To: Product design
Subject: Kick-off, egg trinket box

Our gift-shop customers want a keepsake for the dressing table: an egg-shaped trinket box that stands upright on its own feet and has a hinged lid that clicks shut. It should look and feel like white china with gold-coloured trim. It will hold rings, earrings and the like. We plan on 50,000 a year, at a cost of no more than 3 euros each, packed.

What it has to do:

- Fit our existing gift carton, 80 x 80 x 115 mm inside.
- Weigh no more than 120 g empty, for postage.
- Hold at least 25 ml below the opening.
- Open by at least 80 degrees, and stay wherever the lid is left.
- Stand empty, with the lid fully open, on a surface tilted 8 degrees in any direction, such as a padded tray.
- Open under a thumb force of 2 to 5 N, when new and when worn.
- Stay shut when it is picked up by the lid with 100 g inside.
- Survive a push of 10 N on the front edge of the fully open lid, with the box held, and take no lasting bend.
- Last 4,000 openings, about five years at two a day.

It lives indoors, is handled with moist fingers and is wiped with a damp cloth. It need not seal.

The maker's trade is giftware in plastic and metal. It has no kiln, so fired ceramic is out. Assembly is by hand at a bench, but nobody will bend, file or adjust a piece to make a box work: it must close properly as it comes together.

## Design

**What decides this box**

The static loads are small. The difficult case is the empty box with its lid thrown back, because the weight then hangs behind the feet. Next comes a 10 N push on the open lid, which a short hinge has to resist with a long lever against it. Third is a catch that must stay within 2 to 5 N with no adjustment.

The carton sets the size. A hinge and a thumb piece must stand outside the egg, so I make the shells 59.6 mm in diameter. The whole box is then 69.4 mm from hinge to thumb piece, 62.4 mm across the trim and 100 mm high, which leaves about 5 mm at the tightest sides for tissue.

**Two shells that leave their moulds**

I split the egg 46 mm above the table, where both shells are widest. Each dome then draws off its core and out of its cavity; only the bowl's outside, at the feet, needs slides. A lower split would make the lid taller and heavier, which is the wrong way for tipping.

With ceramic out, the choice is between an injected thermoplastic and compression-moulded melamine. Thermoplastic scratches more easily, and the thick floor that I need would sink as it cools. Melamine is hard, glossy and familiar as tableware. Both shells are pressed, deflashed and buffed.

**Keeping the open box on its feet**

Opening the lid moves 28 g about 50 mm backward. In a 99 g box the centre of mass moves 28 x 50 / 99 = 14 mm.

Three feet stand without rocking, but their direction matters. The line joining the outer edges of two neighbouring soles passes only 15 mm from the axis. With a gap between feet under the hinge, the open box would be on the point of falling. With a foot under the hinge, the centre of mass stays about 7.6 mm inside the worst edge at a height of 42 mm, so the box stands to atan(7.6/42), about 10 degrees.

That also needs weight low down. A bowl with an even 3 mm wall would weigh about 32 g and let the box tip at about 5 degrees. A separate weight would add a piece and a gluing step, which the cost aim doesn't favour. I make the floor 14 mm thick instead, and the bowl weighs 63 g. It still holds 29 ml. The price is a longer cure, estimated at 4 minutes instead of 2. The lid goes the other way, from 2 mm at the edge to 1.4 mm at the crown.

**Metal rims carry the loads**

A hinge moulded into the shells would put point loads on a brittle material, and a 2 mm wall has no room for a pin. Each shell is therefore glued into a metal rim, and the hinge and catch join metal to metal.

Stamped brass rims would need knuckles, thumb piece and catch soldered on. Zinc die casting makes all of these in one piece with the rim, and 50,000 a year pays for the dies. This is the main choice that serves the 3 euros. The rims are plated in gold over copper and nickel, then lacquered against moist fingers. Beads at 1 mm pitch decorate the bands, and the die parts through their middles.

Each rim has a 0.8 mm flange that sets the shell's height, and a band with a 0.2 mm radial gap for epoxy. Over 90 degrees at the hinge, an inner wall 3 mm tall holds the shell's edge from the other side too, so that a push on the lid doesn't peel the joint.

**A hinge that holds any angle**

The pin lies 34.3 mm behind the axis and 0.5 mm above the split. A plain pin with play would let the lid fall back past about 60 degrees, and the knock could upset the empty box. I use a bought coiled spring pin, 1.5 x 10 mm, which presses in all three knuckles. Its drag is estimated at 40 N mm; the lid's weight gives at most 0.27 N x 38 mm = 10 N mm.

**Stopping the lid in metal**

At 90 degrees, heels on the outer knuckles meet a 60-degree face on the lower rim. A 10 N push at the thumb piece acts 67 mm from the pin, and the heels meet the face about 2 mm from it, so they carry some 330 N. Ribs make the outer arms 2 mm deep, and they see about 157 MPa (10 N x 66 mm / 4.2 mm³). At 1 mm deep they would see over 500 MPa, far past zinc's yield. A corner of the heel and the root of the stop show a little, which I accept.

**A catch that forgives errors**

A cast hook snapping over a lug is the cheapest idea, but it is far too stiff. A zinc hook 3 mm long, 5 mm wide and 1 mm thick gives nearly 4,000 N/mm, so a few hundredths of error would ruin it.

I put the spring in a separate straight wire of stainless 301, 0.7 x 31 mm, with no bends to form. It lies under a shelf in the lower rim and bears on two posts 28 mm apart. A nib on the upper rim passes through a slot and pushes its middle inward. The wire gives about 5.4 N/mm, so a 0.2 mm error changes its force by only 1.1 N.

The nib bends the wire by 0.75 mm at its crest, with 4.0 N and a strain of 0.36%, and by 0.45 mm when shut. The remaining force on the 30-degree ramp pulls the lid down onto a 0.2 mm pad just in front of the catch. That pad keeps the flanges apart elsewhere, so they can't meet first at the hinge and hold the lid ajar.

The thumb piece is a six-petalled flower, 8.6 mm across, cast on the upper rim. Its lower petals hang in front of the split, where a thumb can push up. On the ramp, with a friction of 0.2, about 3.2 N of wire force needs 2.8 N of lift, or 2.4 N at the flower. Hinge drag and the lid's weight add 0.75 N, and the wire rubbing on its shelf adds a little more. I estimate 3.6 N in all, and 2.4 to 4.4 N with wear and errors of position.

**Putting it together**

1. Press the wire into the lower rim from below.
2. Glue that rim to the bowl. A key in a notch puts the hinge over a foot, and notches in the bowl's edge back the wire's ends. Those ends must stay free of epoxy.
3. Mesh the upper rim's knuckles, swing it shut and press in the pin. One outer knuckle is blind, which sets the pin's depth; an anvil behind it keeps the load off the bowl.
4. Glue in the lid, and cure.

The pin holes are drilled in jigs that locate on the nib and the posts, so nothing is adjusted at the bench.

**Check against the brief**

- Carton: met, 69.4 x 62.4 x 100 mm in 80 x 80 x 115 mm.
- Mass: met, 99 g against 120 g.
- Volume: met, 29 ml against 25 ml.
- Opening by 80 degrees: met, 90 degrees, or about 88 with fresh plating on the stop.
- Staying where it is left: to be tested, since the pin's drag is an estimate.
- Standing open on 8 degrees: met, about 10 degrees.
- Thumb force: to be tested, estimated at 2.4 to 4.4 N.
- Clicking shut: not shown. With the wire bent 0.2 mm less, it and the lid's weight pull down with about 0.6 N at the catch, but the hinge drags with 40 N mm / 57 mm = 0.7 N. The preload or the pin's drag must be reset before release, so that the lid always reaches its pad.
- Lifting by the lid: to be tested. The loaded bowl pulls on the catch with about 1.0 N, and even the worn catch should need 1.9 N.
- 10 N on the open lid: to be tested, through arms, pin, stop and glue.
- 4,000 openings, moist fingers and a damp cloth: to be tested. The nib's coating will wear, which lowers the force.
- 3 euros: not costed. Pieces, plating, assembly and packing must be priced before release. The one-piece castings, straight wire, bought pin and solid floor serve it.

One weakness remains. With the lid open, a push of 0.97 N x 12 mm / 113 mm, about 0.1 N, on the raised flower tips the empty box backward. It has to be worked with one hand on the bowl, and whether that is acceptable has still to be asked of the buyer.

design.py (build123d, millimetres) builds the pieces and their assembly, and ends with product, the parts list, where each made piece names the folder of its shop programs. Its other words: bodies: what moves as one, the first standing still; joins: how the copies of a body hold; joints: a tree, each at 0 in the pose drawn; holds_by: the pair that keeps a setting, or hand, or load; flexible: thin and springy; stops: copies that meet at the end of a range; order: each copy with the way it comes from, and how far; show: about six seconds of the product at work; bends: pressed aside as the other moves; yearly: how many are made in a year; spec: the ratings, loads, sizes and flows of such a product; turn: leaves its place by turning.

FILE: design.py
"""Egg trinket box: a footed bowl and a domed lid, glued into a hinged pair of beaded rims."""
from math import cos, radians, tan

from build123d import *


HEIGHT = 100
SPLIT = 46  # floor to where the rims meet
SHELL_R = 29.8
BOWL_CLEAR = 9.5  # floor to the bottom of the bowl
FLANGE_T = 0.8  # the rim's flange, on which each shell's edge stands
SEAM = 0.2  # between the shut flanges, so that the hinge can't hold the lid ajar
LID_Z = SEAM + FLANGE_T  # the lid's edge and the upper beads, above the split
LID_H = HEIGHT - SPLIT - LID_Z
BOWL_Z = SPLIT - FLANGE_T  # the bowl's edge
BOWL_H = BOWL_Z - BOWL_CLEAR
# A light lid and a heavy floor keep the open, empty box upright on a slope of 10 degrees
LID_WALL, LID_CROWN = 2, 1.4  # at the edge and at the top
BOWL_WALL, BOWL_FLOOR = 3, 14  # the bowl holds 29 ml
# Control points of the profiles: radius, and distance from the edge
LID_OUTSIDE = [(SHELL_R, 0), (29.4, 19), (29.2, 32), (16.5, LID_H)]
LID_INSIDE = [(SHELL_R - LID_WALL, 0), (27.6, 19), (27.8, 21), (25, 38), (13, LID_H - LID_CROWN)]
BOWL_OUTSIDE = [(SHELL_R, 0), (29, 24), (14.5, BOWL_H)]
BOWL_INSIDE = [(SHELL_R - BOWL_WALL, 0), (26.7, 7), (26, 10), (15, 14), (8.5, BOWL_H - BOWL_FLOOR)]
FOOT_ANGLES = (60, 180, 300)  # one foot stands under the hinge
FOOT_ROWS = [  # height, inner and outer radius, width
    (0, 19.5, 26.8, 6.7),  # a broad flat sole
    (0.8, 18.6, 27.1, 7.1),
    (2.5, 17.5, 27.1, 7.5),
    (4.5, 16.5, 26.1, 7.6),
    (6.3, 15.5, 24.3, 7.7),
    (8.3, 14.4, 22.7, 7.9),
    (11, 13, 22.6, 9),
    (14, 11, 23.5, 11.5),
    (17, 9.5, 24.7, 14),
    (20, 9, 25.2, 15.3),
    (23, 8.5, 24.9, 15.7),
    (27, 8, 24, 15.8),
]
FOOT_BLEND = 2.5

# Rims, measured from the split
GLUE_GAP = 0.2
SEAT_R = SHELL_R + GLUE_GAP
BAND_R = SEAT_R + 1
BAND_H = 2.2
ROOT_R = SEAT_R + 0.3  # arms and neck start here, inside the band
UPPER_BORE, LOWER_BORE = (SHELL_R - wall - GLUE_GAP for wall in (LID_WALL, BOWL_WALL))  # each flange just covers its shell's edge
BAND_FALL = (0.1, 0.3)  # how far its convex face falls back at the split and at the free edge
BAND_EDGE = 0.2
DRAFT = 2  # degrees
LEAN = tan(radians(DRAFT))
BEADS = 192
BEAD_R, BEAD_END_R, BEAD_H, BEAD_PROUD = 0.5, 0.15, 1.3, 0.2  # little barrels, sunk in the band
LIP_GAP, LIP_H, LIP_ANGLE, LIP_ARC = 0.2, 1, 50, 12  # two short lips on the lower rim centre the lid
BRACE_T, BRACE_H, BRACE_ARC = 1.2, 3, 90  # at the hinge each shell's edge is glued between the band and an inner wall
PAD_L, PAD_W = 2, 10
KEY_L, KEY_W, KEY_H = 1.5, 3, 1  # a key in a notch of the bowl's edge sets the hinge over a foot

# Hinge
PIN_X, PIN_Z = -34.3, 0.5
KNUCKLE_R = 1.7
HINGE_W, MIDDLE_W = 12, 4.8
SIDE_PLAY = 0.15  # each side
ARM_T, ARM_EDGE = 1, 0.15
ARM_TOP, ARM_GAP, ARM_SLOPE = 0.3, 0.2, 20  # the middle arm: its top above the pin, its gap to the upper band, and its underside
RIB_W = 11.4  # ribs under the outer arms double their depth; the near one shows a little
# The pin is a coiled spring pin, ISO 8750. It presses in all three eyes, so the hinge has no play,
# and drags with about 40 N mm against 10 of the lid's weight, so the lid can't fall back and upset the box.
PIN_D, PIN_L, PIN_WALL, PIN_CHAMFER = 1.5, 10, 0.3, 0.5  # as fitted, 1.62 to 1.73 across when free
HOLE_DEPTH = 10.8  # the pin is driven to the bottom

OPEN = 90  # degrees
STOP_W = 10  # the near heel's corner and the stop's root show a little
STOP_X, STOP_LAND, STOP_DEPTH = 1.8, 0.2, BAND_H  # the stop's tip from the pin, its land, and its root below the split
STOP_SLOPE, HEEL_TIP = 60, 0.2

# Flower
FLOWER_X, FLOWER_Z = 31.6, 0.3  # the middle of its back
FLOWER_R, FLOWER_T, FLOWER_DRAFT = 4.3, 1.6, 1
PETALS, PETAL_R, PETAL_ROUND = 6, 1.55, 0.7
HEART_R, HEART_T, WEB_R, WEB_T = 1.4, 1.8, 2.4, 1.4  # the boss among the petals, and the web between them
NECK_W, NECK_Z, NECK_H = 6.4, 0.5, 1.4

# Catch: behind the flower a tongue hangs from the upper rim, through a slot in a shelf of the lower rim, and its nib snaps
# under a straight spring wire. The wire lies under the shelf, bears on a post at each end and gives 5.4 N/mm, at a strain
# of 0.36% at the crest. It lets go at 3.6 N, and at 2.4 to 4.4 N if the nib is worn or stands 0.2 off its place either way.
WIRE_D, WIRE_L, WIRE_SPAN, WIRE_X = 0.7, 31, 28, 23.2
WIRE_Z = -FLANGE_T - WIRE_D / 2
PRELOAD, OVERLAP = 0.45, 0.3  # the nib bends the wire so far when shut, and so much further at its crest
REST_PRELOAD = 0.1  # with the lid open, two rests keep the wire bent and quiet
POST_W, POST_H, REST_Y = 1.5, 0.8, 4.2  # posts and rests
NOTCH_GAP, NOTCH_H, NOTCH_ROUND = 0.3, 0.9, 0.5  # the wire's ends are shut in notches of the bowl's edge, kept free of glue
SHELF_X = WIRE_X - WIRE_D / 2 - POST_W
TONGUE_X, TONGUE_W, TONGUE_ROUND, TONGUE_DRAFT, SLOT_GAP = 25.6, 5, 0.4, 3, 0.4  # x of its back
NIB_R, NIB_SLOPE, NIB_LEAD = 0.8, radians(30), 2  # its crest, both its ramps from upright, and its lead-in
CREST_X = WIRE_X + WIRE_D / 2 - PRELOAD - OVERLAP
NIB_Z = WIRE_Z - (NIB_R + WIRE_D / 2) * tan(NIB_SLOPE / 2) - OVERLAP / tan(NIB_SLOPE)

ON_BASE = (Align.CENTER, Align.CENTER, Align.MIN)


def dome(curve):
    """A solid end of the egg, edge on z = 0, closed square to its axis."""
    points = [*curve, (0, curve[-1][1])]
    with BuildPart() as body:
        with BuildSketch(Plane.XZ):
            with BuildLine():
                Bezier(points)
                Polyline(points[-1], (0, 0), points[0])
            make_face()
        revolve(axis=Axis.Z)
    return body.part


def make_lid():
    with BuildPart() as lid:
        add(dome(LID_OUTSIDE))
        add(dome(LID_INSIDE), mode=Mode.SUBTRACT)
    return lid.part


def bowl_dome(curve):
    return Pos(0, 0, BOWL_Z) * Rot(180, 0, 0) * dome(curve)


def footed_body():
    """The outside of the bowl, with its three feet blended in."""
    with BuildPart() as foot:
        for z, inner, outer, width in FOOT_ROWS:
            with BuildSketch(Plane.XY.offset(z)), Locations(((inner + outer) / 2, 0)):
                Ellipse((outer - inner) / 2, width / 2)
        loft()
    with BuildPart() as body:
        add(bowl_dome(BOWL_OUTSIDE))
        with Locations([Rot(0, 0, angle) for angle in FOOT_ANGLES]):
            add(foot.part)
        fillet(body.edges(Select.NEW), FOOT_BLEND)
    return body.part


def key(gap=0):
    """The lower rim's key, hanging from z = 0; with a gap, its notch."""
    with BuildPart() as block:
        with BuildSketch(), Locations((LOWER_BORE + KEY_L / 2, 0)):
            Rectangle(KEY_L + 2 * gap, KEY_W + 2 * gap)
        extrude(amount=-KEY_H - gap, taper=DRAFT)
    return block.part


def bowl_room():
    with BuildPart() as notches:
        with BuildSketch(Plane.XY.offset(BOWL_Z)), Locations((SHELF_X - NOTCH_GAP, 0)):
            RectangleRounded(POST_W + WIRE_D + 2 * NOTCH_GAP, WIRE_L + 2 * NOTCH_GAP, NOTCH_ROUND, align=(Align.MIN, Align.CENTER))
        extrude(amount=-NOTCH_H, taper=DRAFT)
    return bowl_dome(BOWL_INSIDE) + Pos(0, 0, BOWL_Z) * key(GLUE_GAP) + notches.part


def make_bowl():
    with BuildPart() as bowl:
        add(footed_body())
        add(bowl_room(), mode=Mode.SUBTRACT)
    return bowl.part


def beaded_ring(bore):
    """Flange on z = 0 and band above it; the beads stop short of the hinge and the flower."""
    with BuildPart() as bead:
        with BuildSketch(Plane.XZ):
            with BuildLine():
                arc = ThreePointArc((-BEAD_END_R, -BEAD_H / 2), (-BEAD_R, 0), (-BEAD_END_R, BEAD_H / 2))
                Polyline(arc @ 1, (0, BEAD_H / 2), (0, -BEAD_H / 2), arc @ 0)
            make_face()
        revolve(axis=Axis.Z)
    with BuildPart() as ring:
        with BuildSketch(Plane.XZ) as section:
            with BuildLine():
                face = ThreePointArc((BAND_R - BAND_FALL[0], 0), (BAND_R, FLANGE_T), (BAND_R - BAND_FALL[1], BAND_H))
                Polyline(face @ 1, (SEAT_R + LEAN * (BAND_H - FLANGE_T), BAND_H), (SEAT_R, FLANGE_T), (bore, FLANGE_T), (bore + LEAN * FLANGE_T, 0), face @ 0)
            make_face()
            fillet(section.vertices().sort_by(Axis.X)[-2:], BAND_EDGE)
        revolve(axis=Axis.Z)
        with BuildSketch(Plane.XZ.rotated((0, 0, 180 - BRACE_ARC / 2))), Locations((bore, 0)):  # brace
            Polygon((-BRACE_T, FLANGE_T), (LEAN * FLANGE_T - BRACE_T, 0), (BRACE_T, 0), (BRACE_T, FLANGE_T), (0, FLANGE_T),
                    (-2 * LEAN * BRACE_H, FLANGE_T + BRACE_H), (LEAN * BRACE_H - BRACE_T, FLANGE_T + BRACE_H), align=None)
        revolve(axis=Axis.Z, revolution_arc=BRACE_ARC)
        places = PolarLocations(BAND_R + BEAD_PROUD - BEAD_R, BEADS, start_angle=180 / BEADS).locations
        with Locations([p * Pos(0, 0, FLANGE_T) for p in places if abs(p.position.Y) > (NECK_W if p.position.X > 0 else HINGE_W) / 2 + BEAD_R]):
            add(bead.part)
    return ring.part


def flower_room():
    """All that lies in front of the flower's back, which is drafted both ways from the beads."""
    size = 2 * FLOWER_R
    lean = size * tan(radians(FLOWER_DRAFT))
    with BuildPart() as room:
        with BuildSketch(Plane.XZ), Locations((FLOWER_X, LID_Z)):
            Polygon((0, 0), (lean, -size), (size, -size), (size, size), (lean, size), align=None)
        extrude(amount=(size + 1) / 2, both=True)
    return room.part


def pillow(radius, height):
    with BuildPart() as body:
        Cone(radius, radius - LEAN * height, height, align=ON_BASE)
        fillet(body.edges().sort_by(Axis.Z)[-1], PETAL_ROUND)
    return body.part


def flower():
    petal, heart = pillow(PETAL_R, FLOWER_T), pillow(HEART_R, HEART_T)
    with BuildPart() as bloom:
        with Locations(Plane.YZ.offset(FLOWER_X) * Pos(0, FLOWER_Z)):
            Cone(WEB_R, WEB_R - LEAN * WEB_T, WEB_T, align=ON_BASE)
            add(heart)
            with PolarLocations(FLOWER_R - PETAL_R, PETALS, start_angle=90):
                add(petal)
        add(flower_room(), mode=Mode.INTERSECT)
    return bloom.part


def tongue_room():
    """The tongue's drafted width, from the band to well in front of the nib."""
    with BuildPart() as room:
        with BuildSketch(Plane.XY.offset(LID_Z)), Locations((SEAT_R, 0)):
            Rectangle(2 * TONGUE_W, TONGUE_W, align=(Align.MAX, Align.CENTER))
        extrude(amount=NIB_Z - 2 * NIB_LEAD - LID_Z, taper=TONGUE_DRAFT)
    return room.part


def tongue():
    apex, tip = CREST_X + NIB_R - NIB_R / cos(NIB_SLOPE), NIB_Z - NIB_LEAD
    ramps = [(apex + abs(z - NIB_Z) * tan(NIB_SLOPE), z) for z in (LID_Z, NIB_Z, tip)]
    with BuildPart() as hook:
        with BuildSketch(Plane.XZ) as side:
            Polygon(*ramps, (TONGUE_X - (SEAM - tip) * tan(radians(TONGUE_DRAFT)), tip), (TONGUE_X, SEAM), (SHELL_R, SEAM), (SHELL_R, LID_Z), align=None)
            fillet(side.vertices().sort_by(Axis.X)[1:-2], TONGUE_ROUND)
            fillet(side.vertices().sort_by(Axis.X)[0], NIB_R)
        extrude(amount=TONGUE_W, both=True)
        add(tongue_room(), mode=Mode.INTERSECT)
    return hook.part


def stop_face(z):
    """The point of the stop's face at this height, both measured from the pin."""
    return Vector(STOP_X + (-z - PIN_Z - STOP_LAND) / tan(radians(STOP_SLOPE)), z)


def upper_casting():
    reach, under = -PIN_X - UPPER_BORE, KNUCKLE_R - ARM_T
    with BuildPart() as arms:
        with BuildSketch(Plane.XZ), Locations((PIN_X, PIN_Z)):
            Circle(KNUCKLE_R)
            Polygon((0, 0), (KNUCKLE_R, 0), (KNUCKLE_R, under), (reach, under), (reach, KNUCKLE_R), (0, KNUCKLE_R), align=None)
        extrude(amount=HINGE_W / 2, both=True)
        fillet(arms.edges().filter_by(Plane.XZ), ARM_EDGE)
        with BuildSketch(Plane.XZ), Locations((PIN_X, SEAM)):  # rib
            Rectangle(reach, KNUCKLE_R, align=(Align.MIN, Align.MIN))
        extrude(amount=RIB_W / 2, both=True)
        with BuildSketch(Plane.XZ), Locations(Pos(PIN_X, PIN_Z) * Rot(0, 0, -OPEN)):  # heel, drawn as it lies when the lid is open
            tip = stop_face(HEEL_TIP - KNUCKLE_R)
            Polygon((0, 0), (0, -KNUCKLE_R), (tip.X - HEEL_TIP, LEAN * STOP_X - KNUCKLE_R), tip, stop_face(0), align=None)
        extrude(amount=STOP_W / 2, both=True)
        Box(3 * SHELL_R, MIDDLE_W + 2 * SIDE_PLAY, 4 * KNUCKLE_R, mode=Mode.SUBTRACT)
        Cylinder(ROOT_R, 3 * BAND_H, mode=Mode.SUBTRACT)
    with BuildPart() as clasp:
        with BuildSketch(Plane.XY.offset(NECK_Z)), Locations((ROOT_R, 0)):  # neck
            Rectangle(FLOWER_X - SEAT_R, NECK_W, align=(Align.MIN, Align.CENTER))
        extrude(amount=NECK_H)
        add(flower())
    with BuildPart() as rim:
        add([Pos(0, 0, SEAM) * beaded_ring(UPPER_BORE), arms.part, clasp.part, tongue()])
    return rim.part


def make_upper_rim():
    with BuildPart() as rim:
        add(upper_casting())
        with Locations(Plane((PIN_X, HINGE_W / 2, PIN_Z), z_dir=(0, 1, 0))):  # blind in the near knuckle
            Hole(PIN_D / 2, HOLE_DEPTH)
    return rim.part


def lower_casting():
    reach, top, root = -PIN_X - LOWER_BORE, -PIN_Z, -PIN_Z - STOP_DEPTH
    with BuildPart() as arm:
        with BuildSketch(Plane.XZ), Locations((PIN_X, PIN_Z)):
            Circle(KNUCKLE_R)
            clear = -PIN_X - BAND_R - ARM_GAP
            Polygon(Vector(0, -KNUCKLE_R).rotate(Axis.Z, -ARM_SLOPE), stop_face(root), (clear, top), (clear - LEAN * (ARM_TOP - top), ARM_TOP), (0, ARM_TOP), align=None)
        extrude(amount=MIDDLE_W / 2, both=True)
        with BuildSketch(Plane.XZ), Locations((PIN_X, PIN_Z)):  # stop
            Polygon((STOP_X, top), stop_face(top - STOP_LAND), stop_face(root), (reach, root), (reach, top), align=None)
        extrude(amount=STOP_W / 2, both=True)
        Cylinder(ROOT_R, 3 * BAND_H, mode=Mode.SUBTRACT)
    with BuildPart() as shelf:
        with BuildSketch(Plane.XY.offset(-FLANGE_T)):
            Circle(SHELL_R)
            split(bisect_by=Plane.YZ.offset(SHELF_X))
        extrude(amount=FLANGE_T, taper=DRAFT)
        with BuildSketch(), Locations((CREST_X - SLOT_GAP, 0)):  # slot
            RectangleRounded(TONGUE_X - CREST_X + 2 * SLOT_GAP, TONGUE_W + 2 * SLOT_GAP, TONGUE_ROUND, align=(Align.MIN, Align.CENTER))
        extrude(amount=-FLANGE_T, taper=DRAFT, mode=Mode.SUBTRACT)
        with BuildSketch(Plane.XY.offset(-FLANGE_T)):  # posts and rests
            with Locations([(x, side * y) for x, y in ((SHELF_X, (WIRE_SPAN + POST_W) / 2), (WIRE_X + WIRE_D / 2 - REST_PRELOAD, REST_Y)) for side in (1, -1)]):
                Rectangle(POST_W, POST_W, align=(Align.MIN, Align.CENTER))
        extrude(amount=-POST_H, taper=DRAFT)
    with BuildPart() as lips:
        inner, outer = LOWER_BORE + LEAN * FLANGE_T, UPPER_BORE - LIP_GAP
        for angle in (LIP_ANGLE, -LIP_ANGLE):
            with BuildSketch(Plane.XZ.rotated((0, 0, angle - LIP_ARC / 2))):
                Polygon((inner, 0), (outer, 0), (outer - 3 * LEAN * LIP_H, LIP_H), (inner + LEAN * LIP_H, LIP_H), align=None)
            revolve(axis=Axis.Z, revolution_arc=LIP_ARC)
    with BuildPart() as rim:
        add([Rot(180, 0, 0) * beaded_ring(LOWER_BORE), arm.part, shelf.part, lips.part, Pos(0, 0, -FLANGE_T) * key()])
        with Locations((SEAT_R, 0, 0)):  # pad
            Box(PAD_L, PAD_W, SEAM, align=(Align.MAX, Align.CENTER, Align.MIN))
    return rim.part


def make_lower_rim():
    with BuildPart() as rim:
        add(lower_casting())
        with Locations(Plane((PIN_X, MIDDLE_W / 2, PIN_Z), z_dir=(0, 1, 0))):
            Hole(PIN_D / 2, MIDDLE_W)
    return rim.part


def make_hinge_pin():
    with BuildPart() as pin:
        Cylinder(PIN_D / 2, PIN_L, align=ON_BASE)
        chamfer(pin.edges().filter_by(GeomType.CIRCLE), PIN_CHAMFER, PIN_WALL / 2, reference=pin.faces().filter_by(GeomType.CYLINDER)[0])
        Cylinder(PIN_D / 2 - PIN_WALL, PIN_L, align=ON_BASE, mode=Mode.SUBTRACT)
    return pin.part


def make_catch_spring():
    with BuildPart() as wire:
        Cylinder(WIRE_D / 2, WIRE_L, align=ON_BASE)
    return wire.part


if __name__ == "__main__":
    assembly = Compound(children=[
        Location() * make_bowl(),  # Bowl-1
        Location((0, 0, SPLIT)) * make_lower_rim(),  # Lower rim-1
        Location((WIRE_X, -WIRE_L / 2, SPLIT + WIRE_Z), (-90, 0, 0)) * make_catch_spring(),  # Catch spring-1
        Location((0, 0, SPLIT)) * make_upper_rim(),  # Upper rim-1
        Location((PIN_X, HINGE_W / 2 - HOLE_DEPTH, SPLIT + PIN_Z), (-90, 0, 0)) * make_hinge_pin(),  # Hinge pin-1
        Location((0, 0, SPLIT + LID_Z)) * make_lid(),  # Lid-1
    ])

product = {
    "name": "Egg trinket box",
    "yearly": 50000,
    "pieces": {
        "Bowl": {"folder": "bowl", "material": "melamine", "finish": "#f4f2ea gloss plastic"},
        "Lid": {"folder": "lid", "material": "melamine", "finish": "#f4f2ea gloss plastic"},
        "Lower rim": {"folder": "lower_rim", "material": "zinc", "finish": "gold"},
        "Upper rim": {"folder": "upper_rim", "material": "zinc", "finish": "gold"},
        "Catch spring": {"folder": "catch_spring", "material": "stainless spring steel 301", "finish": "stainless steel", "flexible": True},
        "Hinge pin": {"bought": "coiled spring pin ISO 8750 1.5 x 10, stainless", "material": "stainless spring steel 301", "finish": "stainless steel", "flexible": True},
    },
    "bodies": {"base": ["Bowl-1", "Lower rim-1", "Catch spring-1"], "lid": ["Lid-1", "Upper rim-1", "Hinge pin-1"]},
    "joins": [
        ["Lower rim-1", "Bowl-1", "glue"],  # epoxy
        ["Lid-1", "Upper rim-1", "glue"],
        ["Hinge pin-1", "Upper rim-1", "press"],  # it springs open in the outer knuckles
    ],
    "joints": [{"name": "lid", "type": "hinge", "on": "base", "moves": "lid", "at": [PIN_X, 0, SPLIT + PIN_Z], "axis": [0, -1, 0],
                "range": [0, OPEN], "holds_by": ["Upper rim-1", "Catch spring-1"]}],  # the catch, when shut; at any other angle the drag of the pin holds it
    "stops": [
        {"joint": "lid", "at": 0, "between": ["Upper rim-1", "Lower rim-1"]},
        {"joint": "lid", "at": OPEN, "between": ["Upper rim-1", "Lower rim-1"]},
    ],
    "bends": [["Catch spring-1", "Upper rim-1"]],
    "order": [
        {"put": ["Bowl-1"]},
        {"group": "sprung rim", "steps": [
            {"put": ["Lower rim-1"]},
            {"put": ["Catch spring-1"], "from": [0, 0, -1], "travel": 5},
        ]},
        {"put": ["@sprung rim"], "from": [0, 0, 1], "travel": 10},  # the bowl's notches back the wire's ends before the nib first presses on it
        {"put": ["Upper rim-1"], "turn": {"at": [PIN_X, 0, SPLIT + PIN_Z], "axis": [0, -1, 0], "angle": 10}, "from": [0, 0, 1], "travel": 10},
        {"put": ["Hinge pin-1"], "from": [0, 1, 0], "travel": 15},  # pressed against an anvil behind the near knuckle, so the bowl takes no load
        {"put": ["Lid-1"], "from": [0, 0, 1], "travel": 10},
    ],
    "show": [
        {"move": {"lid": OPEN}, "seconds": 2.4},
        {"move": {"lid": OPEN}, "seconds": 1.2},
        {"move": {"lid": 0}, "seconds": 2.4},
    ],
    "spec": {"size": [None, None, HEIGHT], "grams": 99},
}
